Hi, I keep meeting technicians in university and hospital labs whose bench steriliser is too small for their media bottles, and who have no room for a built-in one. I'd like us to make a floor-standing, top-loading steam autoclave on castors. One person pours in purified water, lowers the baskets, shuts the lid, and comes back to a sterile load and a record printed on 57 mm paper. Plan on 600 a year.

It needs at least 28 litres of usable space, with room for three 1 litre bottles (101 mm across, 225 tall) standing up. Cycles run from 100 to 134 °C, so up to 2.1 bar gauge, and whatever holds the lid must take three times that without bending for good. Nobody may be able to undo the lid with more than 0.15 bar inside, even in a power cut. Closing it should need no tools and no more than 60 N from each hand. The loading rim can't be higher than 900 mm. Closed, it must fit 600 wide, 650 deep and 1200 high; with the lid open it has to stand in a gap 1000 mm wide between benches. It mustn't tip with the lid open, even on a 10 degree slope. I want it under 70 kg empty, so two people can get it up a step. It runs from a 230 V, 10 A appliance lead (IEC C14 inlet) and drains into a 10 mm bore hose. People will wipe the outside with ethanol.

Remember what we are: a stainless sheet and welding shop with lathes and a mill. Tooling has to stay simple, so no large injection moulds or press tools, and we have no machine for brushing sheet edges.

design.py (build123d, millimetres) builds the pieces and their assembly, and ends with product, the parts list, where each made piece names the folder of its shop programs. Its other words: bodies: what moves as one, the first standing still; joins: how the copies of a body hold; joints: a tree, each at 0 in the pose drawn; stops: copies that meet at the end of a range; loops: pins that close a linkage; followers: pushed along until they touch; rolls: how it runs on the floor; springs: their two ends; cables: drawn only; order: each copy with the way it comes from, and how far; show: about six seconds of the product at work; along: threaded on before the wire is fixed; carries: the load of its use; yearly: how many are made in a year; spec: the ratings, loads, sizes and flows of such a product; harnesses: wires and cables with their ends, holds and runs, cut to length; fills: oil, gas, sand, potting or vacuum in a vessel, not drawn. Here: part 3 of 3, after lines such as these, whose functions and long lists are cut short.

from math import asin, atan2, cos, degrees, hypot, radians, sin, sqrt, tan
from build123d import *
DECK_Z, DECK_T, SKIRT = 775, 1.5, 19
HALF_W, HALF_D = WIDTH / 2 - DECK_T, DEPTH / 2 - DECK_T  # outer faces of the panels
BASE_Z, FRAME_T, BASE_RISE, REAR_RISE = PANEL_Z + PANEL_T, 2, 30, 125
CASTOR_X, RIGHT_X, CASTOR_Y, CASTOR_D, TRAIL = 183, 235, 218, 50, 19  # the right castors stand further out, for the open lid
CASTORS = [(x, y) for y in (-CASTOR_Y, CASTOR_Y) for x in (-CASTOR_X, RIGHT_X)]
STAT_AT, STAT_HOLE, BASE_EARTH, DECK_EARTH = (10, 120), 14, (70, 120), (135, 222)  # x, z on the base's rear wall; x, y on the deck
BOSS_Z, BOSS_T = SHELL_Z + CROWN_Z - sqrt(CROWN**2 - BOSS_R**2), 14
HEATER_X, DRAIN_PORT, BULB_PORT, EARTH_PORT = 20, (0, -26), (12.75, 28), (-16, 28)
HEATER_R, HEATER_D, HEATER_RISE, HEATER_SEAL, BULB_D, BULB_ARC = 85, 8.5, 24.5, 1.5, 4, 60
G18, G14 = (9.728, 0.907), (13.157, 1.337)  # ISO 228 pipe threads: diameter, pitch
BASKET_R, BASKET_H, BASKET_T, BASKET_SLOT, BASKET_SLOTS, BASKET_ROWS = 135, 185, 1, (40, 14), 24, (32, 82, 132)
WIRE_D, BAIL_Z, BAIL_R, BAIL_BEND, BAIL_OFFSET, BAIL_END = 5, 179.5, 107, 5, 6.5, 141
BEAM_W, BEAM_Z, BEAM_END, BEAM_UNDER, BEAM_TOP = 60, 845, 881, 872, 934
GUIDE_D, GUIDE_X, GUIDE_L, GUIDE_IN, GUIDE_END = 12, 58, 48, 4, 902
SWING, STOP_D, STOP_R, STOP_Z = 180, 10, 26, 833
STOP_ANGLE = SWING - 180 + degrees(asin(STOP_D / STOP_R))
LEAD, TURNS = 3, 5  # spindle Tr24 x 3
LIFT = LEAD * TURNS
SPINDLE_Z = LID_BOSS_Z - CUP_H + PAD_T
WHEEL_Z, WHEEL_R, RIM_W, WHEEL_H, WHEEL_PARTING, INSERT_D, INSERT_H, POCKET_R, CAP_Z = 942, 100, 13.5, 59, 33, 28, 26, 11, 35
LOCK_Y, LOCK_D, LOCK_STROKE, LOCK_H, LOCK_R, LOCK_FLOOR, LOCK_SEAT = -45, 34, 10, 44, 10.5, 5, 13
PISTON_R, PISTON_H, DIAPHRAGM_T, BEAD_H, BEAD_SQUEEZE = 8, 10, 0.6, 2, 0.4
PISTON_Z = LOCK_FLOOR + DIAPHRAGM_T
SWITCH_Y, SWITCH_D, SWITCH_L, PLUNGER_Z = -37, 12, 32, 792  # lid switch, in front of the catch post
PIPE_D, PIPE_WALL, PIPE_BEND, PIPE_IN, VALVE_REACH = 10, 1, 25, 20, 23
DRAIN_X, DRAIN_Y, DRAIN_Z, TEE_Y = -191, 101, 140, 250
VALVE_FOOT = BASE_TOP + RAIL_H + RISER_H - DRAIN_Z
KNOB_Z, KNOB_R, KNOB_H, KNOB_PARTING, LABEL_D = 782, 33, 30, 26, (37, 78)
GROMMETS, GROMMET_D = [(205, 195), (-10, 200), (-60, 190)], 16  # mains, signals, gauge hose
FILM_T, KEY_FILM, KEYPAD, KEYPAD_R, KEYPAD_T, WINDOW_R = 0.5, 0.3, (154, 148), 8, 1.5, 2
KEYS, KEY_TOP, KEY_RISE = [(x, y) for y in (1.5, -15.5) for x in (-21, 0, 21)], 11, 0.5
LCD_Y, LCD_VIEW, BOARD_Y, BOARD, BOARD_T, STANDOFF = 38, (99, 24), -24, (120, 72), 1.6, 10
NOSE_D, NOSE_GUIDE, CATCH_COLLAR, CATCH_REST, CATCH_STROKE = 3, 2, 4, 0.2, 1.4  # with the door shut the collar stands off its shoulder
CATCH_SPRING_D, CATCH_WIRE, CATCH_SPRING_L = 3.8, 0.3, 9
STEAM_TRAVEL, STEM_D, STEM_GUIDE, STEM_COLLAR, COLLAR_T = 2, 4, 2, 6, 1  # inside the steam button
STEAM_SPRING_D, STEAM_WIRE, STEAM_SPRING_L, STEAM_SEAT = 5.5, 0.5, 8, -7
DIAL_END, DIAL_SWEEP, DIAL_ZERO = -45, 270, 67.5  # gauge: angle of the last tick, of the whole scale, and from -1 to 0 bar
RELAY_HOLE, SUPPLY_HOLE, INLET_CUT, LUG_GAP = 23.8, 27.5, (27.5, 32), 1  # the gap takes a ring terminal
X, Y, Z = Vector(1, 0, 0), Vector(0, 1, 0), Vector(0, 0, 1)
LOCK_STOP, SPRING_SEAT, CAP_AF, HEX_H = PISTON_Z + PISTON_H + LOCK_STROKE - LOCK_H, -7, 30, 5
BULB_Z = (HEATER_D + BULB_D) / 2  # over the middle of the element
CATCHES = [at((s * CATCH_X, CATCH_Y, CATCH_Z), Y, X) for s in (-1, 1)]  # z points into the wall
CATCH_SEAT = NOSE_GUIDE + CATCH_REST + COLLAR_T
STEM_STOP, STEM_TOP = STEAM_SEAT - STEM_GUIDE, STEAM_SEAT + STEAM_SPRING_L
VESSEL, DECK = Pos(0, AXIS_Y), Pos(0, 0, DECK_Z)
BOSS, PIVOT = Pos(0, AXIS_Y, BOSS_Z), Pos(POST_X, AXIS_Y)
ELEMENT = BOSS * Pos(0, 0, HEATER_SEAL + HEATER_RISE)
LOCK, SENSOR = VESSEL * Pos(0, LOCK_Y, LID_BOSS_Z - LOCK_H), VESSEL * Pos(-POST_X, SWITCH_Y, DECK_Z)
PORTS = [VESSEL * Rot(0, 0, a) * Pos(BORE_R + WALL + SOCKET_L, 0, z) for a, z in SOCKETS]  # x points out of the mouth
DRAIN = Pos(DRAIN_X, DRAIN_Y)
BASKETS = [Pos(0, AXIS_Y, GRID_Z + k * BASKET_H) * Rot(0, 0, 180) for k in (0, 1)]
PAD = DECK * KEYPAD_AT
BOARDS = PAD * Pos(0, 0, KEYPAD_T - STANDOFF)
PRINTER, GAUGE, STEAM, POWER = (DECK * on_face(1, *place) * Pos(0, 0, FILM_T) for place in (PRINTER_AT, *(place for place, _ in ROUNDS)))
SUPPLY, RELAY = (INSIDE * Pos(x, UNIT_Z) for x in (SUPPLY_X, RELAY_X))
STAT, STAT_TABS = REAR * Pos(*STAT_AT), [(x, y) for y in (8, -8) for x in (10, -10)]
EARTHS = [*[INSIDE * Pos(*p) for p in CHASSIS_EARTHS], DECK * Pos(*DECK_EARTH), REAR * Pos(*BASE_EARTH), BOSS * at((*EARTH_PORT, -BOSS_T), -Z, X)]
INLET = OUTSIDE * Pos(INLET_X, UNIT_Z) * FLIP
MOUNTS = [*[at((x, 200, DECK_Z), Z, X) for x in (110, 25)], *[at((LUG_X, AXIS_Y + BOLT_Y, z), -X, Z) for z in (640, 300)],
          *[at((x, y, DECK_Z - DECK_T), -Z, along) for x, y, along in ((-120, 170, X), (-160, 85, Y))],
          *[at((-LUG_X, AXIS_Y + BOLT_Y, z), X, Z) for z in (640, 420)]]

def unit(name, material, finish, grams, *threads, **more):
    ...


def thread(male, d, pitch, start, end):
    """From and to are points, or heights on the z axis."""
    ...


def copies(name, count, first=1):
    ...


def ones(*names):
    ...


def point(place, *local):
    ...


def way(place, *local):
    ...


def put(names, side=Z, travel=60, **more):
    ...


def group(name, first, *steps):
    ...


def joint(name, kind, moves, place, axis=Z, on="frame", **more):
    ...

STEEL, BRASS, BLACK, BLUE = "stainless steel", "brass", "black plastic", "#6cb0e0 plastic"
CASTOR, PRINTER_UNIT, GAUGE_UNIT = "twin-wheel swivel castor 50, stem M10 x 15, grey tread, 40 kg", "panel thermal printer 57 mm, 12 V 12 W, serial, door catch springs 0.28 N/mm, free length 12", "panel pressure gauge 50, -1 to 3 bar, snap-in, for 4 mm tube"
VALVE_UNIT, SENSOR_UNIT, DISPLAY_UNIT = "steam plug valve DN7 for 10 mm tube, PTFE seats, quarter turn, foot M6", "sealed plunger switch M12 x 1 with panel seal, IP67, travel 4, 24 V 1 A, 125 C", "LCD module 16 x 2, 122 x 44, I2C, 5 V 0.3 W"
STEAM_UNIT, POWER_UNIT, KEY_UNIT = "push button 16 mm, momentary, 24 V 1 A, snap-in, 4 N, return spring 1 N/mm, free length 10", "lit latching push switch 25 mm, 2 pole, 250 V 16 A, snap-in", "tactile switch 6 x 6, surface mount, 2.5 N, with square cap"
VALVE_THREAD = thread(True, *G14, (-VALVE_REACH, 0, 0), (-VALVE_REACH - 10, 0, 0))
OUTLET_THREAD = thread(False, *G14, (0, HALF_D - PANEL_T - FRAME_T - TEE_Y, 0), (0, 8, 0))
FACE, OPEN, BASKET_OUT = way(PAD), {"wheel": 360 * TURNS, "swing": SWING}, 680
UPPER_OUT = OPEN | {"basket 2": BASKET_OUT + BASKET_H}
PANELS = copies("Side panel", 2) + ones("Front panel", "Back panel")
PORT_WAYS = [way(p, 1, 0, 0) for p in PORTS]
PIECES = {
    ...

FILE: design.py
    **{name: {"bought": size} for size, names in {
        "TAPPING 3.5x9.5": ["Panel screw", "Console screw"], "ISO4017 M8x16": ["Foot bolt", "Lug bolt"], "ISO4032 M8": ["Foot nut"],
        "ISO4032 M20x1.5": ["Post nut"], "ISO4035 M20x1.5": ["Bush nut"], "ISO7089 M20": ["Post washer"], "ISO4035 M14x1.5": ["Heater nut"],
        "ISO7380 M4x6": ["Earth screw", "Thermostat screw"], "ISO4762 M5x12": ["Wheel screw"],
        "ISO7045 M3x6": ["Board screw"], "ISO7045 M3x4": ["Supply screw"],
        "STUD M4x12": ["Stud"], "ISO4032 M4": ["Stud nut", "Earth nut"], "STANDOFF M3x10": ["Standoff"]}.items() for name in names},
    **{name: {"bought": size, "material": "stainless steel 304", "finish": STEEL} for name, size in (
        ("Bail washer", "ISO7089 M5"), ("Valve screw", "ISO4762 M6x60"), ("Deck screw", "ISO7380 M4x8"), ("Retainer screw", "ISO7380 M4x10"), ("Cover screw", "ISO7380 M4x10"),
        ("Striker bolt", "ISO4017 M6x16"), ("Striker nut", "ISO4035 M6"))},
    # the hardened kind, sold for stainless sheet
    **{name: {"bought": size, "material": "stainless steel 420", "finish": STEEL} for name, size in (("Clinch nut", "CLINCH M4"), ("Earth stud", "STUD M4x12"))},
    "Nut screw": unit("set screw with dog point ISO 4028 M8 x 12, A2", "stainless steel 304", STEEL, 3, thread(True, 8, 1.25, 0, -8)),
    "Circlip": unit("shaft circlip DIN 471 30 x 1.5, groove 28.6 x 1.6", "stainless spring steel 301", STEEL, 3.2, flexible=True),
    "Switch nut": unit("thin panel nut M12x1, hexagon 14, 2 thick, brass", BRASS, BRASS, 1, thread(False, SWITCH_D, 1, 0, 2)),
    "Wheel washer": unit("extra large washer ISO 7094 M5", "zinc steel", "zinc steel", 3.6),
    "Earth washer": unit("toothed lock washer DIN 6797 M4", "spring steel", "zinc steel", 0.1),
    "Wheel key": unit("parallel key DIN6885 A 5 x 5 x 20, steel C45", "steel C45", "bright steel", 3.7),
    "Pivot bush": unit("sintered bronze flange bush 25 x 32 x 20", "sintered bronze", "bronze", 50),
    "Stop pin": unit("slotted spring pin ISO 8752 10 x 40, stainless", "stainless spring steel 301", STEEL, 15),
    "Rod pin": unit("slotted spring pin ISO 8752 3 x 12", "spring steel", "blackened steel", 0.4),
    "Knob pin": unit("slotted spring pin ISO 8752 3 x 20", "spring steel", "blackened steel", 0.7),
    "Castor stem": unit(CASTOR, "zinc steel", "zinc steel", 23, thread(True, 10, 1.5, 0, 15)),
    "Castor fork": unit(CASTOR, "zinc", "zinc steel", 60),
    "Castor wheels": unit(CASTOR, "PA6", "light grey plastic", 35),
    "Grommet": unit("silicone sleeve grommet 16 x 12, 10 high, for 1.5 mm sheet", "silicone", "black rubber", 2),
    "Console tape": unit("self-adhesive closed-cell EPDM foam tape 4 x 3", "foam", "dark grey rubber", 2),
    "Tie mount": unit("adhesive cable tie mount 19 x 19", "PA6", "white plastic", 1),
    "Jacket band": unit("stainless cable tie 8 x 1200", "stainless steel 304", STEEL, 18, flexible=True),
    "Heater": unit("ring immersion heater 230 V 2000 W, M14 x 1.5 glands", "stainless steel 316L", STEEL, 380, *[thread(True, 14, 1.5, (s * HEATER_X, 0, 0), (s * HEATER_X, 0, -25)) for s in (-1, 1)]),
    "Heater seal": unit("bonded seal M14, 14.7 x 22 x 1.5, stainless ring with silicone lip", "stainless steel 316L", STEEL, 2),  # drawn tightened, without its lip
    "Thermostat bulb": unit("bulb of the safety thermostat, 4 x 90", "stainless steel 316L", STEEL, 6),
    "Thermostat gland": unit("capillary gland M10 x 1 of the safety thermostat", "stainless steel 316L", STEEL, 16, thread(True, 10, 1, 0, BOSS_T)),
    "Bulb tie": unit("stainless cable tie 4.6 x 100", "stainless steel 316L", STEEL, 0.4, flexible=True),
    "Safety thermostat": unit("capillary safety thermostat 150 C, 2 pole, 250 V 16 A, manual reset cut-out", "steel", "zinc steel", 70, *[thread(False, 4, 0.7, (s * STAT_HOLE, 0, 0), (s * STAT_HOLE, 0, 6)) for s in (-1, 1)]),
    "Temperature probe": unit("Pt100 probe 6 x 90, class A, G1/4, 200 C", "stainless steel 316L", STEEL, 50, thread(True, *G14, 0, -12)),
    "Safety valve": unit("steam safety relief valve G1/4, set at 2.5 bar, for 10 mm tube", "stainless steel 316L", STEEL, 210, VALVE_THREAD),
    "Purge valve": unit("steam solenoid valve G1/4, normally closed, orifice 2, 12 V 8 W, for 10 mm tube", "stainless steel 316L", STEEL, 280, VALVE_THREAD),  # without power the chamber cools shut
    "Gauge tee": unit("tee G1/4, for 4 mm tube and G1/8 female", "stainless steel 316L", STEEL, 50, thread(True, *G14, 0, -10), thread(False, *G18, (20, 0, 16), (11, 0, 16))),
    "Vacuum breaker": unit("vacuum breaker G1/8, opens at 10 mbar, 150 C, with 0.2 um PTFE air filter", "stainless steel 316L", STEEL, 45, thread(True, *G18, 0, -7)),
    "Drain union": unit("compression union G1/4 for 10 mm tube", "stainless steel 316L", STEEL, 40, thread(True, *G14, 0, -10)),
    "Drain valve": unit(VALVE_UNIT, "stainless steel 316L", STEEL, 165, thread(False, 6, 1, VALVE_FOOT, VALVE_FOOT + 11)),
    "Drain valve plug": unit(VALVE_UNIT, "stainless steel 316L", STEEL, 40),
    "Outlet tee": unit("compression tee for 10 mm tube, G1/4 female", "stainless steel 316L", STEEL, 120, OUTLET_THREAD),
    "Safety union": unit("compression union for 10 mm tube, G1/4 female", "stainless steel 316L", STEEL, 90, OUTLET_THREAD),
    "Outlet barb": unit("hose barb G1/4 for 10 mm hose", "stainless steel 316L", STEEL, 28, thread(True, *G14, 0, -12)),
    "Lid switch": unit(SENSOR_UNIT, "stainless steel 304", STEEL, 45, thread(True, SWITCH_D, 1, 0, -SWITCH_L)),
    "Lid switch plunger": unit(SENSOR_UNIT, "stainless steel 304", STEEL, 4),
    "Key switch": unit(KEY_UNIT, "PA6", BLACK, 0.3),
    "Key cap": unit(KEY_UNIT, "ABS", "#d5dde6 plastic", 0.6),
    "Display": unit(DISPLAY_UNIT, "FR4", BLACK, 70),
    "Display screen": unit(DISPLAY_UNIT, "glass", "#5a78e8 plastic", 10),
    "Printer": unit(PRINTER_UNIT, "ABS", BLACK, 150),
    "Printer door": unit(PRINTER_UNIT, "PC", "clear", 10),
    "Printer catch": unit(PRINTER_UNIT, "acetal (POM)", BLACK, 0.05),
    "Catch spring": unit(PRINTER_UNIT, "stainless spring steel 301", STEEL, 0.05),
    "Printer roll": unit(PRINTER_UNIT, "paper", "white plastic", 45),
    "Printer lamp": unit(PRINTER_UNIT, "PC", "green plastic", 0.1),
    "Gauge": unit(GAUGE_UNIT, "steel", BLACK, 85),
    "Gauge dial": unit(GAUGE_UNIT, "aluminium", "white paint", 3),
    "Gauge pointer": unit(GAUGE_UNIT, "aluminium", "black paint", 0.1),
    "Steam switch": unit(STEAM_UNIT, "PA6", BLACK, 6),
    "Steam button": unit(STEAM_UNIT, "PC", "#d0202a plastic", 1),
    "Return spring": unit(STEAM_UNIT, "stainless spring steel 301", STEEL, 0.16),
    "Power switch": unit(POWER_UNIT, "PA6", BLACK, 18),
    "Power button": unit(POWER_UNIT, "PC", "#1c48c8 plastic", 2),
    "Mains inlet": unit("IEC appliance inlet C14, 10 A, with fuse in each pole, snap-in, 2 mm panel", "PA6", BLACK, 16),  # holds two 5 x 20 fuses, T10A
    "Solid state relay": unit("solid state relay 25 A, 24 to 380 V AC, control 3 to 32 V DC", "PBT-GF30", BLACK, 100),
    "Power supply": unit("enclosed power supply 12 V 25 W, 2.1 A, 78 x 51 x 28", "aluminium", "aluminium", 180, *[thread(False, 3, 0.5, (s * SUPPLY_HOLE, 0, 0), (s * SUPPLY_HOLE, 0, 3)) for s in (-1, 1)]),
}

BODIES = {
    "frame": ["Base-1"],
    "beam": ones("Beam", "Spindle nut", "Nut screw", "Cover") + ["Stop pin-2"] + copies("Pivot bush", 2) + copies("Cover screw", 2),
    "spindle": ones("Spindle", "Wheel key", "Wheel hub", "Handwheel", "Wheel washer", "Wheel screw", "Wheel cap", "Lock disc", "Circlip"),
    "lid": ones("Lid ring", "Lid dome", "Lid boss", "Gasket", "Thrust pad", "Retainer", "Guide pin", "Lock body", "Lock cap", "Lock diaphragm", "Lock spring",
                "Striker", "Striker bolt", "Striker nut") + copies("Retainer screw", 3),
    "piston": ones("Lock piston"),
    "drain": ones("Drain valve plug", "Drain rod", "Rod pin", "Knob pin", "Drain knob"),
    "plunger": ones("Lid switch plunger"), "pointer": ones("Gauge pointer"), "steam button": ones("Steam button"), "power button": ones("Power button"), "paper door": ones("Printer door"),
    **{f"basket {k}": [f"Basket wall-{k}", f"Basket floor-{k}", f"Basket ledge-{k}"] for k in (1, 2)},
    **{f"bail {k}": [f"Basket bail-{k}", *copies("Bail washer", 2, 2 * k - 1)] for k in (1, 2)},
    **{f"catch {k}": [f"Printer catch-{k}"] for k in (1, 2)},
    **{f"key {k}": [f"Key cap-{k}"] for k in range(1, 7)},
    **{f"fork {k}": [f"Castor fork-{k}"] for k in range(1, 5)},
    **{f"wheels {k}": [f"Castor wheels-{k}"] for k in range(1, 5)},
}
JOINTS = [
    joint("swing", "hinge", "beam", point(PIVOT, 0, 0, BEAM_Z), range=[0, SWING], after={"wheel": 360 * TURNS}, holds_by="hand"),
    joint("wheel", "screw", "spindle", point(VESSEL, 0, 0, BEAM_UNDER), on="beam", pitch=LEAD, range=[0, 360 * TURNS]),
    joint("lid", "slide", "lid", point(VESSEL, GUIDE_X, 0, BEAM_UNDER), on="beam", range=[0, LIFT]),
    joint("lock", "slide", "piston", point(LOCK, 0, 0, LOCK_FLOOR), on="lid", range=[0, LOCK_STROKE], holds_by="load"),  # steam raises the pin into the disc, and the wheel cannot turn
    joint("lid switch", "slide", "plunger", point(SENSOR), range=[-2, 2]),
    joint("drain", "hinge", "drain", point(DRAIN, 0, 0, DRAIN_Z), range=[0, 90], holds_by=ones("Drain valve plug", "Drain valve")),  # its stops are inside the valve
    joint("basket 2", "slide", "basket 2", point(BASKETS[1]), range=[0, BASKET_OUT + BASKET_H], loose=True, after=OPEN),
    joint("basket 1", "slide", "basket 1", point(BASKETS[0]), range=[0, BASKET_OUT], loose=True, after=UPPER_OUT),
    *[joint(f"bail {k}", "hinge", f"bail {k}", point(b, 0, 0, BAIL_Z), -X, on=f"basket {k}", range=[0, 180], slack=True, after=free)
      for k, b, free in zip((1, 2), BASKETS, (UPPER_OUT, OPEN))],
    joint("gauge", "hinge", "pointer", point(GAUGE), -Vector(FACE), range=[-DIAL_ZERO, DIAL_SWEEP - DIAL_ZERO], holds_by="load"),
    joint("steam", "slide", "steam button", point(STEAM), -Vector(FACE), range=[0, STEAM_TRAVEL]),
    joint("power", "slide", "power button", point(POWER), -Vector(FACE), range=[0, 3]),
    joint("paper door", "hinge", "paper door", point(PRINTER, 0, -36.8, 3), X, range=[0, 90], holds_by=ones("Printer catch", "Printer door")),
    *[joint(f"catch {k}", "slide", f"catch {k}", point(PRINTER * p), way(PRINTER * p), range=[-CATCH_REST, CATCH_STROKE]) for k, p in enumerate(CATCHES, 1)],
    *[joint(f"key {k}", "slide", f"key {k}", point(BOARDS, *p), -Vector(FACE), range=[0, 0.4]) for k, p in enumerate(KEYS, 1)],
    *[joint(f"swivel {k}", "hinge", f"fork {k}", (*p, BASE_Z)) for k, p in enumerate(CASTORS, 1)],
    *[joint(f"castor {k}", "hinge", f"wheels {k}", (x, y - TRAIL, CASTOR_D / 2), X, on=f"fork {k}") for k, (x, y) in enumerate(CASTORS, 1)],
]
# The nuts under the posts take 150 N m, the one over the beam 60. Pipe threads have sealant, the relay thermal paste, castor stems and the closure's screws thread locker; all left out
JOINS = [[a, b, how] for how, pairs in {
    # TIG; the butt seams of vessel, lugs and lid go right through; the lock's body is welded from the wet side; beads left out
    "weld": [ones("Shell", "Rim flange"), ones("Shell", "Dished bottom"), ones("Dished bottom", "Bottom boss"), ones("Lid ring", "Lid dome"), ones("Lid dome", "Lid boss"),
             *[(c, "Shell-1") for c in copies("Socket", 4)], *[(c, "Rim flange-1") for c in copies("Lug", 2)], *zip(copies("Basket wall", 2), copies("Basket floor", 2)),
             ones("Lock body", "Lid boss"), ones("Guide pin", "Lid boss"), ones("Striker", "Lid ring"), ones("Valve riser", "Left rail"),
             *zip(copies("Basket ledge", 2), copies("Basket wall", 2)), *[(f"Bail washer-{k}", f"Basket bail-{(k + 1) // 2}") for k in range(1, 5)]],
    "press": [ones("Stop pin", "Pivot post"), ("Stop pin-2", "Beam-1"), *[(f"Clinch nut-{k + 1}", PANELS[k // 3]) for k in range(12)],
              ones("Rod pin", "Drain valve plug"), ones("Rod pin", "Drain rod"), ones("Knob pin", "Drain rod"), *[(c, "Beam-1") for c in copies("Pivot bush", 2)],
              *[(c, "Key panel-1") for c in copies("Standoff", 8) + copies("Stud", 4)], *[(c, "Chassis-1") for c in copies("Stud", 2, 5)],
              *zip(copies("Earth stud", 4), ones("Chassis", "Chassis", "Deck", "Base"))],
    # compression fittings with olives, which can be undone
    "crimp": [ones("Drain pipe", "Drain union"), ones("Drain pipe", "Drain valve"), ones("Link pipe", "Drain valve"), ones("Link pipe", "Outlet tee"),
              ones("Purge pipe", "Outlet tee"), ones("Purge pipe", "Purge valve"), ones("Safety pipe", "Safety valve"), ones("Safety pipe", "Safety union")],
    "snap": [*[(c, "Console-1") for c in ones("Printer", "Gauge", "Steam switch", "Power switch")], ones("Mains inlet", "Chassis"), ones("Gasket", "Lid ring"), ones("Circlip", "Spindle"),
             *[(c, "Deck-1") for c in copies("Grommet", 3) + ones("Deck seal")]],
    # blocks are cemented, the rest is self-adhesive; the lamp comes fixed in the bought printer
    "glue": [ones("Key overlay", "Key panel"), ones("Gauge overlay", "Console"), ones("Drain label", "Deck"), ones("Wheel cap", "Handwheel"), ones("Printer lamp", "Printer"), *[(c, "Console-1") for c in copies("Block", 5)],
             ones("Display pane", "Key overlay"), ones("Console tape", "Deck"), *zip(copies("Tie mount", 8), ["Deck-1"] * 2 + ["Upright-2"] * 2 + ["Deck-1"] * 2 + ["Upright-1"] * 2)],
    "solder": [(c, "Control board-1") for c in copies("Key switch", 6)],
    "clamp": [(c, "Jacket-1") for c in copies("Jacket band", 2)] + [(c, held) for c in copies("Bulb tie", 2) for held in ones("Heater", "Thermostat bulb")],
    "overmould": [ones("Handwheel", "Wheel hub")],
    "rests": [ones("Heater grid", "Dished bottom"), ones("Printer roll", "Printer")],
}.items() for a, b in pairs]


def hung(name, side):
    """A panel goes in low and is pushed up behind the deck's skirt."""
    return {"put": [name], "path": [[0, 0, 1 - SKIRT], list(side * 80)]}


ORDER = [
    {"put": ["Base-1"]}, put("Earth stud-4", Y), group("left rail", "Left rail-1", put("Valve riser-1")), put("@left rail"), put(copies("Castor pad", 2)),
    *[put([f"Castor {part}-{k}" for part in ("stem", "fork", "wheels")], -Z) for k in range(1, 5)],
    put(copies("Upright", 2)), put(copies("Foot bolt", 4), -Z), put(copies("Foot nut", 4)), put(copies("Tie mount", 2, 3), -X), put(copies("Tie mount", 2, 7), X),
    group("pipes", "Drain pipe-1", put(ones("Drain valve", "Drain valve plug"), Y), put("Link pipe-1", Y), put("Outlet tee-1", Y), put("Purge pipe-1")),
    group("vessel", "Shell-1", put("Rim flange-1"), put("Dished bottom-1", -Z), put("Bottom boss-1", -Z), *[put(f"Socket-{k}", side) for k, side in enumerate(PORT_WAYS, 1)],
          put("Lug-1", -X), put("Lug-2", X), {"put": ["Jacket-1"], "in_place": "wound"}, {"put": copies("Jacket band", 2), "in_place": "tied"},
          put(copies("Heater seal", 2), Z, 545), put("Heater-1", Z, 585), put(copies("Heater nut", 2), -Z), put(["Earth washer-5", "Drain union-1"], -Z), put("Earth screw-1", -Z),
          *[put(name, side) for name, side in zip(ones("Temperature probe", "Safety valve", "Purge valve", "Gauge tee"), PORT_WAYS)], put("Vacuum breaker-1", way(PORTS[3], 0, 1, 0)),
          put("@pipes", -Z), put("Safety pipe-1", -Z), put("Safety union-1", Y)),
    put("@vessel", Z, 760), put(copies("Lug bolt", 2), -X), put(copies("Lug bolt", 2, 3), X), put(copies("Outlet barb", 2), Y), put("Valve screw-1", -Z, 70),
    put("Thermostat bulb-1", Z, 510), {"put": copies("Bulb tie", 2), "in_place": "tied"},  # the bulb is first led up through the gland's port on its capillary
    {"put": ["Thermostat gland-1"], "path": [[0, 0, -30], [0, 350, 0]]}, put("Safety thermostat-1", -Y), put(copies("Thermostat screw", 2), Y), put("Earth washer-4", -Y), put("Earth nut-4", -Y),
    group("deck", "Deck-1", put("Earth stud-3", -Z), put("Earth washer-3"), put("Earth nut-3"), put(copies("Grommet", 3)), put("Deck bush-1"), put("Bush nut-1", -Z), put("Drain label-1"),
          put(copies("Tie mount", 2)), put(copies("Tie mount", 2, 5), -Z), put("Deck seal-1"), put(ones("Lid switch", "Lid switch plunger")), put("Switch nut-1", -Z), put("Console tape-1")),
    *[group(name, panel, put(copies("Clinch nut", 3, 3 * k + 1), side)) for k, (name, panel, side) in enumerate(zip(("left", "right", "front", "back"), PANELS, (X, -X, Y, -Y)))],
    put("@front", -Y), put("@deck"),
    group("pivot", "Pivot post-1", put("Stop pin-1", X.rotate(Axis.Z, STOP_ANGLE))), put("@pivot"), put("Post nut-2", -Z),
    put("Drain rod-1", Z, 660), put("Rod pin-1", -Y, 25), put("Drain knob-1"), put("Knob pin-1", -Y, 40),
    *[group(f"basket {k}", f"Basket ledge-{k}", {"put": [f"Basket bail-{k}"], "path": [[0, 10, 0], [0, 0, -40]]}, put(f"Basket wall-{k}", -Z), put(f"Basket floor-{k}", -Z),
            put(f"Bail washer-{2 * k - 1}", X), put(f"Bail washer-{2 * k}", -X)) for k in (1, 2)],
    put("Heater grid-1", Z, 520), put("@basket 1", Z, 460), put("@basket 2", Z, 280),
    group("lid", "Lid ring-1", put("Lid dome-1"), put("Lid boss-1"), put(ones("Lock body", "Guide pin", "Striker")), put(ones("Gasket", "Striker bolt"), -Z), put("Striker nut-1"),
          put("Lock diaphragm-1"), put("Lock piston-1"), put("Lock spring-1"), put("Lock cap-1"),
          put("Thrust pad-1"), put("Spindle-1"), put("Retainer-1", Y, 80), put(copies("Retainer screw", 3)), put("Lock disc-1", Z, 130), put("Circlip-1", Z, 130),
          put("Spindle nut-1", Z, 110, lead=LEAD, at=point(VESSEL))),

    group("closure", "Beam-1", put(["Pivot bush-1", "Stop pin-2"], -Z), put("Pivot bush-2"), put("@lid", -Z, 130), put("Nut screw-1", -Y), put("Catch post-1", Y)),
    put("@closure", Z, 190), {"put": ["Post nut-1"], "path": [[0, 0, -30], [0, 85, 0], [-100, 0, 0]]}, put("Post washer-1"), put("Post nut-3"),
    put("Cover-1", Z, 190), put(copies("Cover screw", 2)), put("Wheel key-1", X, 20),
    group("wheel", "Wheel hub-1", put("Handwheel-1")), put("@wheel"), put("Wheel washer-1"), put("Wheel screw-1"), put("Wheel cap-1"),
    group("chassis", "Chassis-1", put(copies("Stud", 2, 5) + copies("Earth stud", 2), Y), put(ones("Solid state relay", "Power supply") + copies("Earth washer", 2), -Y),
          put(copies("Stud nut", 2, 5) + copies("Earth nut", 2), -Y), put(copies("Supply screw", 2) + ["Mains inlet-1"], Y)),
    put("@chassis"), put(copies("Console screw", 3, 4), Z, 20),
    group("board", "Control board-1", *[put([f"Key switch-{k}", f"Key cap-{k}"], FACE) for k in range(1, 7)]),
    group("keypad", "Key panel-1", put(copies("Standoff", 8) + copies("Stud", 4), FACE), put("Key overlay-1", FACE), put("Display pane-1", -Vector(FACE)),
          put(ones("Display", "Display screen"), -Vector(FACE)), put("@board", -Vector(FACE)), put(copies("Board screw", 8), -Vector(FACE))),
    group("console", "Console-1", put(copies("Block", 5), Y, 130), put("Gauge overlay-1", FACE), put("@keypad", FACE), put(copies("Stud nut", 4), -Vector(FACE), 15),
          put(ones("Printer", "Printer door", "Printer roll", "Printer lamp") + copies("Printer catch", 2) + copies("Catch spring", 2), FACE), put(ones("Gauge", "Gauge dial", "Gauge pointer"), FACE),
          put(ones("Steam switch", "Steam button", "Return spring"), FACE), put(ones("Power switch", "Power button"), FACE)),
    put("@console", Z, 130), {"put": copies("Console screw", 3), "path": [[0, 0, -30], [0, 140, 0]]}, put("Console back-1", Y), put(copies("Console screw", 4, 7), Y),
    hung("@left", -X), hung("@right", X), hung("@back", Y), put(copies("Panel screw", 6), -Z, 20), put(copies("Panel screw", 2, 7), Y),
    *[put(copies("Deck screw", 3, 3 * k + 1), side) for k, side in enumerate((-X, X, -Y, Y))],
]


def end(copy, by, place, out, *pins, **more):
    """Where wires land on a unit: pins and out are in the unit's own coordinates."""
    spots = [point(place, *p) for p in pins]
    where = {"pins": {str(k): p for k, p in enumerate(spots, 1)}} if len(spots) > 1 else {}
    return {"on": f"{copy}-1", "by": by, "at": [sum(v) / len(v) for v in zip(*spots)], "out": way(place, *out), **where, **more}


def earth(copy, k, out):
    return end(copy, "ring M4", EARTHS[k], out, (0, 0, 0), row=way(EARTHS[k]), fitted_in_place=k > 2)


def tie(k):
    return {"tie": f"Tie mount-{k}", "at": point(MOUNTS[k - 1], 0, 0, 9), "along": way(MOUNTS[k - 1], 1, 0, 0)}


def breakout(*place, along=Z):
    return {"at": list(place), "along": list(along)}


def through(k, *heights):
    return [[*GROMMETS[k - 1], DECK_Z + z] for z in heights]


def tied(*via):
    return {"via": list(via), "cover": "ties"}


def socket_of(ref):
    return {"board": "Control board-1", "ref": ref}


def signals(*wires):
    return [[net, start, finish, f"AWG22 {colour} silicone", amps] for net, start, finish, colour, amps in wires]


LIVE, NEUTRAL, EARTH, LOAD_AMPS = "1.5 mm2 brown silicone", "1.5 mm2 blue silicone", "1.5 mm2 green-yellow silicone", 8.7
HARNESSES = [
    {"name": "Mains", "after": "@chassis",
     "ends": {"inlet": end("Mains inlet", "spade 6.3", INLET, -Z, (-7, 3, -26), (7, 3, -26), (0, 7, -26)),
              "switch": end("Power switch", "spade 6.3", POWER, -Z, (5, 6, -28), (-5, 6, -28), (5, -6, -28), (-5, -6, -28)),
              "cut-out": end("Safety thermostat", "spade 6.3", STAT, Z, *[(*p, 30) for p in STAT_TABS], fitted_in_place=True),
              "relay": end("Solid state relay", "fork", RELAY, X, (24, 15.5, 15), (24, -15.5, 15), row=way(RELAY)),
              "supply": end("Power supply", "ferrule", SUPPLY, X, (39, -16, 10), (39, -8, 10), (39, 0, 10)),
              "heater": end("Heater", "spade 6.3", BOSS, -Z, (HEATER_X, 0, -33), (-HEATER_X, 0, -33), fitted_in_place=True),
              "stud": earth("Chassis", 0, Y), "bond": earth("Chassis", 1, Y), "deck": earth("Deck", 2, X), "base": earth("Base", 3, Y), "vessel": earth("Bottom boss", 4, -Y)},
     "holds": {"top": breakout(185, 190, 860), "under": breakout(60, 10, 180, along=X), "rear": breakout(40, 150, 160, along=Y), **{f"t{k}": tie(k) for k in (1, 2, 3, 4)}},
     "runs": [["inlet", 55, "top"], tied("top", 175, "switch"), ["top", 100, "stud"], ["top", 110, "bond"], ["top", 115, "deck"], ["top", 120, "t1", 90, "t2", 110, "supply"], ["t1", 90, "relay"],
              {"via": ["top", 390, *through(1, 20, -20), [200, 30, 700], "t3", 355, "t4", 245, "under"], "cover": "white sleeve"}, ["under", 110, "heater"], ["under", 120, "vessel"],
              tied("under", 155, "rear"), ["rear", 100, "cut-out"], ["rear", 145, "base"]],
     "wires": [["L", "inlet.1", "switch.1", LIVE, LOAD_AMPS], ["N", "inlet.2", "switch.2", NEUTRAL, LOAD_AMPS], ["PE", "inlet.3", "stud.1", EARTH],
               ["L1", "switch.3", "relay.1", LIVE, LOAD_AMPS], ["L1", "switch.3", "supply.1", LIVE, 0.3], ["L2", "relay.2", "cut-out.1", LIVE, LOAD_AMPS], ["L3", "cut-out.2", "heater.1", LIVE, LOAD_AMPS],
               ["N1", "switch.4", "cut-out.3", NEUTRAL, LOAD_AMPS], ["N2", "cut-out.4", "heater.2", NEUTRAL, LOAD_AMPS], ["N1", "switch.4", "supply.2", NEUTRAL, 0.3],
               *[["PE", a, b, EARTH] for a, b in (("bond.1", "supply.3"), ("bond.1", "deck.1"), ("deck.1", "vessel.1"), ("vessel.1", "base.1"))]]},
    {"name": "Supply", "after": "@chassis",
     "ends": {"board": socket_of("J1"), "supply": end("Power supply", "ferrule", SUPPLY, X, (39, 16, 10), (39, 8, 10)),
              "relay": end("Solid state relay", "fork", RELAY, -X, (-24, 15.5, 15), (-24, -15.5, 15), row=way(RELAY))},
     "holds": {"fork": breakout(-20, 230, 885)},
     "runs": [tied("board", 195, "fork"), ["fork", 70, "supply"], ["fork", 75, "relay"]],
     "wires": signals(("VIN", "board.1", "supply.1", "red", 1.8), ("GND", "board.2", "supply.2", "black", 1.8), ("LID", "board.3", "relay.1", "orange", 0.02), ("RELAY", "board.4", "relay.2", "grey", 0.02))},
    {"name": "Vessel", "after": "@chassis",
     "ends": {"board": socket_of("J2") | {"fitted_in_place": True}, "lid": end("Lid switch", "spade 2.8", SENSOR, -Z, *[(x, 0, -SWITCH_L - 2) for x in (-3, 3)]),
              "valve": end("Purge valve", "lead", PORTS[2], X, (VALVE_REACH + 15, 0, 32)), "probe": end("Temperature probe", "lead", PORTS[0], X, (25, 0, 0))},
     "holds": {"fork": breakout(*GROMMETS[1], 745), "side": breakout(-205, -20, 700), **{f"t{k}": tie(k) for k in (5, 6, 7, 8)}},
     "runs": [tied("board", 335, *through(2, 25, 0), "fork"), ["fork", 42, "valve"], tied("fork", 125, "t5", 110, "t6", 145, "side"), ["side", 85, "lid"],
              tied("side", 70, "t7", 228, "t8", 140, [-205, 10, 360], "probe")],
     "wires": signals(("+12V", "board.1", "lid.1", "red", 0.02), ("LID", "board.2", "lid.2", "orange", 0.02), ("+12V", "board.3", "valve.1", "red", 0.7), ("VALVE", "board.4", "valve.2", "violet", 0.7),
                      *[(net, f"board.{k + 4}", f"probe.{k}", "white", 0.01) for k, net in enumerate(("PT_FEED", "PT_HIGH", "PT_LOW", "GND"), 1)])},
    {"name": "Panel", "after": "@console",
     "ends": {"board": socket_of("J3"), "printer": end("Printer", "JST XH 4", PRINTER, -Z, (0, 0, -38), row=[1, 0, 0]), "steam": end("Steam switch", "spade 2.8", STEAM, -Z, (-3, 0, -22), (3, 0, -22))},
     "holds": {"fork": breakout(10, 235, 960, along=X)},
     "runs": [tied("board", 155, "fork"), ["fork", 48, "printer"], ["fork", 185, "steam"]],
     "wires": signals(("+12V", "board.1", "printer.1", "red", 1), ("GND", "board.2", "printer.2", "black", 1), ("TXD", "board.3", "printer.3", "green", 0.01), ("RXD", "board.4", "printer.4", "yellow", 0.01),
                      ("STEAM", "board.5", "steam.1", "white", 0.01), ("GND", "board.6", "steam.2", "black", 0.01))},
    {"name": "Display", "after": "@console",
     "ends": {"board": socket_of("J4"), "display": end("Display", "JST PH 4", BOARDS * Pos(0, LCD_Y), -Z, (0, 0, -7.6), row=[1, 0, 0])},
     "runs": [["board", 88, "display"]],
     "wires": [[net, f"board.{k}", f"display.{k}", f"AWG26 {colour}", 0.06] for k, (net, colour) in enumerate((("GND", "black"), ("+5V", "red"), ("SDA", "green"), ("SCL", "yellow")), 1)]},
    {"name": "Gauge line", "after": "@chassis",
     "ends": {"tee": end("Gauge tee", "fitting", PORTS[3], -Y, (16, -20, 0)), "gauge": end("Gauge", "fitting", GAUGE, -Z, (0, 0, -38))},
     "runs": [["tee", 465, *through(3, -25, 25), [90, 235, 930], "gauge"]], "cables": [{"kind": "PTFE hose", "d": 4, "from": "tee", "to": "gauge"}]},
]
BULB_END = ELEMENT * Rot(0, 0, BULB_ARC / 2) * Pos(HEATER_R, 0, BULB_Z)
CAPILLARY = [[(point(STAT, 0, 18, 15), Z), ([-10, 100, 200], -Y), (point(BOSS, *BULB_PORT, -BOSS_T - 7), Z)],  # outside the vessel, and in it
             [(point(BOSS, *BULB_PORT), Z), (point(ELEMENT, 10, 40, 8), Y + Z), (point(ELEMENT, 45, 62, 14), X), (point(BULB_END), way(BULB_END, 0, -1, 0))]]


def act(name, joint_name, start, finish, grip, place, by, *curve):
    return {"act": name, "joint": joint_name, "from": start, "to": finish, "grip": grip, "at": place, "hold": "Deck-1", "by": by, "curve": list(curve), "source": "worked"}


RIM_GRIP, UP, SEALED = point(VESSEL, 0, -WHEEL_R, WHEEL_Z + WHEEL_H - 15), 360 * TURNS, 240  # the gasket touches over the last 240 degrees
BAIL_GRIP = point(BASKETS[1], 0, BAIL_R + BAIL_OFFSET, BAIL_Z + WIRE_D / 2)
SCREW_FRICTION, PIVOT_FRICTION = [ones("Gasket", "Rim flange"), ones("Spindle", "Spindle nut"), ones("Spindle", "Thrust pad")], [ones("Pivot bush", "Pivot post")]
DOOR_CATCHES = [[c, "Printer door-1"] for c in copies("Printer catch", 2)]
ACTS = [
    act("unscrew the handwheel", "wheel", 0, UP, "Handwheel-1", RIM_GRIP, SCREW_FRICTION, (0, 5000), (SEALED, 250), (UP, 250)),
    act("swing the lid open", "swing", 0, SWING, "Handwheel-1", RIM_GRIP, PIVOT_FRICTION, (0, 16), (3, 12), (SWING, 12)),
    act("raise the bail", "bail 2", 0, 90, "Basket bail-2", BAIL_GRIP, [], (0, 0.4), (90, 0.05)),
    act("lift", "basket 2", 0, 300, "Basket bail-2", BAIL_GRIP, [], (0, 14.2), (300, 14.2)),
    act("swing the lid shut", "swing", SWING, 0, "Handwheel-1", RIM_GRIP, PIVOT_FRICTION, (SWING, 16), (SWING - 3, 12), (1, 12), (0, 14)),
    act("screw the lid down", "wheel", UP, 0, "Handwheel-1", RIM_GRIP, SCREW_FRICTION, (UP, 100), (SEALED, 100), (0, 9000)),
    act("switch on", "power", 0, 3, "Power button-1", point(POWER, 0, 0, 9), ["spring and latch of the bought switch"], (0, 2), (2.5, 5), (3, 6)),
    act("key press", "key 2", 0, 0.4, "Key cap-2", point(PAD, *KEYS[1], KEYPAD_T + KEY_RISE + KEY_FILM), ["dome of the bought switch", "the film, through which it is pressed"], (0, 0.3), (0.2, 3.6), (0.3, 3), (0.4, 5)),
    act("release steam", "steam", 0, STEAM_TRAVEL, "Steam button-1", point(STEAM, 0, 0, 7), ["Return spring-1"], (0, 2), (STEAM_TRAVEL, 4)),
    act("open the drain", "drain", 0, 90, "Drain knob-1", point(DRAIN, KNOB_R, 0, KNOB_Z + KNOB_PARTING), ["seats and packing of the bought valve"], (0, 700), (5, 450), (90, 450)),
    act("open the paper door", "paper door", 0, 90, "Printer door-1", point(PRINTER, 0, 22, 3), DOOR_CATCHES + copies("Catch spring", 2),
        (0, 3.4), (0.4, 4), (0.8, 2.1), (2.2, -0.5), (4.3, -0.3), (4.5, 0), (90, 0)),
]
SPEC = {
    "size": [517, 580, 1090], "grams": 68000, "volts": 230, "watts": 2000, "bar": 2.1, "range_c": [5, 134], "meets": ["water", "autoclave"],
    "wetted": ones("Shell", "Dished bottom", "Bottom boss", "Socket", "Rim flange", "Lid ring", "Lid dome", "Lid boss", "Gasket", "Heater", "Heater seal", "Heater grid", "Basket wall", "Basket floor", "Basket ledge", "Basket bail",
                   "Bail washer", "Lock body", "Lock diaphragm", "Temperature probe", "Thermostat bulb", "Thermostat gland", "Bulb tie", "Drain union", "Drain pipe", "Drain valve", "Drain valve plug"),
    "hot": {"Heater-1": 150},
    "loads": [{"in": "Shell-1", "bar": 2.1}, {"joint": "wheel", "newton_metres": 15}],  # steam and gasket put 19 kN through spindle, beam and posts, and none into the cabinet
    "flows": [{"of": "water", "bar": 2.1, "in": point(BOSS, *DRAIN_PORT, -2), "out": [DRAIN_X, HALF_D + 25, DRAIN_Z], "open": {"drain": 90}, "shut": {"drain": 0}, "bore": 6}],
    "acts": ACTS,
}

product = {
    "name": "Vertical top-loading steam autoclave, 33 L",
    "yearly": 600,
    "pieces": PIECES,
    "bodies": BODIES,
    "joins": JOINS,
    "joints": JOINTS,
    "loops": [{"between": ["spindle", "lid"], "at": point(VESSEL, 0, 0, SPINDLE_Z), "axis": [0, 0, 1]}],
    "stops": [{"joint": "swing", "at": 0, "between": ones("Beam", "Catch post")}, {"joint": "swing", "at": SWING, "between": copies("Stop pin", 2)},
              {"joint": "wheel", "at": 0, "between": ones("Gasket", "Rim flange")}, {"joint": "wheel", "at": 360 * TURNS, "between": ones("Spindle", "Spindle nut")},
              {"joint": "lock", "at": 0, "between": ones("Lock piston", "Lock diaphragm")}, {"joint": "lock", "at": LOCK_STROKE, "between": ones("Lock piston", "Lock cap")},
              *[{"joint": "steam", "at": k, "between": ones("Steam button", "Steam switch")} for k in (0, STEAM_TRAVEL)],
              {"joint": "paper door", "at": 0, "between": ones("Printer door", "Printer")}],
    "followers": [{"joint": "lid switch", "between": ones("Lid switch plunger", "Striker bolt"), "toward": 1},
                  *[{"joint": f"catch {k}", "between": pair, "toward": -1} for k, pair in enumerate(DOOR_CATCHES, 1)]],
    "springs": [{"copy": "Lock spring-1", "from": ["piston", point(LOCK, 0, 0, PISTON_Z + PISTON_H)], "to": ["lid", point(LOCK, 0, 0, LOCK_H + SPRING_SEAT)]},
                {"copy": "Return spring-1", "from": ["frame", point(STEAM, 0, 0, STEAM_SEAT)], "to": ["steam button", point(STEAM, 0, 0, STEM_TOP)]},
                *[{"copy": f"Catch spring-{k}", "from": [f"catch {k}", point(PRINTER * p, 0, 0, CATCH_SEAT)], "to": ["frame", point(PRINTER * p, 0, 0, CATCH_SEAT + CATCH_SPRING_L)]}
                  for k, p in enumerate(CATCHES, 1)]],
    "rolls": {"along": [0, 1, 0], "wheels": [[f"castor {k}", f"Castor wheels-{k}"] for k in range(1, 5)]},
    "fills": [{"in": "Dished bottom-1", "of": "water", "litres": 3}],
    "harnesses": HARNESSES,
    "cables": [{"d": 1.5, "finish": STEEL, "through": [["frame", place, list(side)] for place, side in run]} for run in CAPILLARY],
    "carries": [{"on": ["Basket floor-2"], "newtons": 60}],
    "spec": SPEC,
    "order": ORDER,
    "show": [{"move": {"wheel": 360 * TURNS}, "seconds": 1.5}, {"move": {"swing": 120}, "seconds": 1.2}, {"move": {"basket 2": 260}, "seconds": 0.8}, {"move": {"basket 2": 0}, "seconds": 0.6},
             {"move": {"swing": 0}, "seconds": 1}, {"move": {"wheel": 0}, "seconds": 1.2}, {"light": True, "move": {"lock": LOCK_STROKE, "gauge": 130}, "seconds": 1}],
}
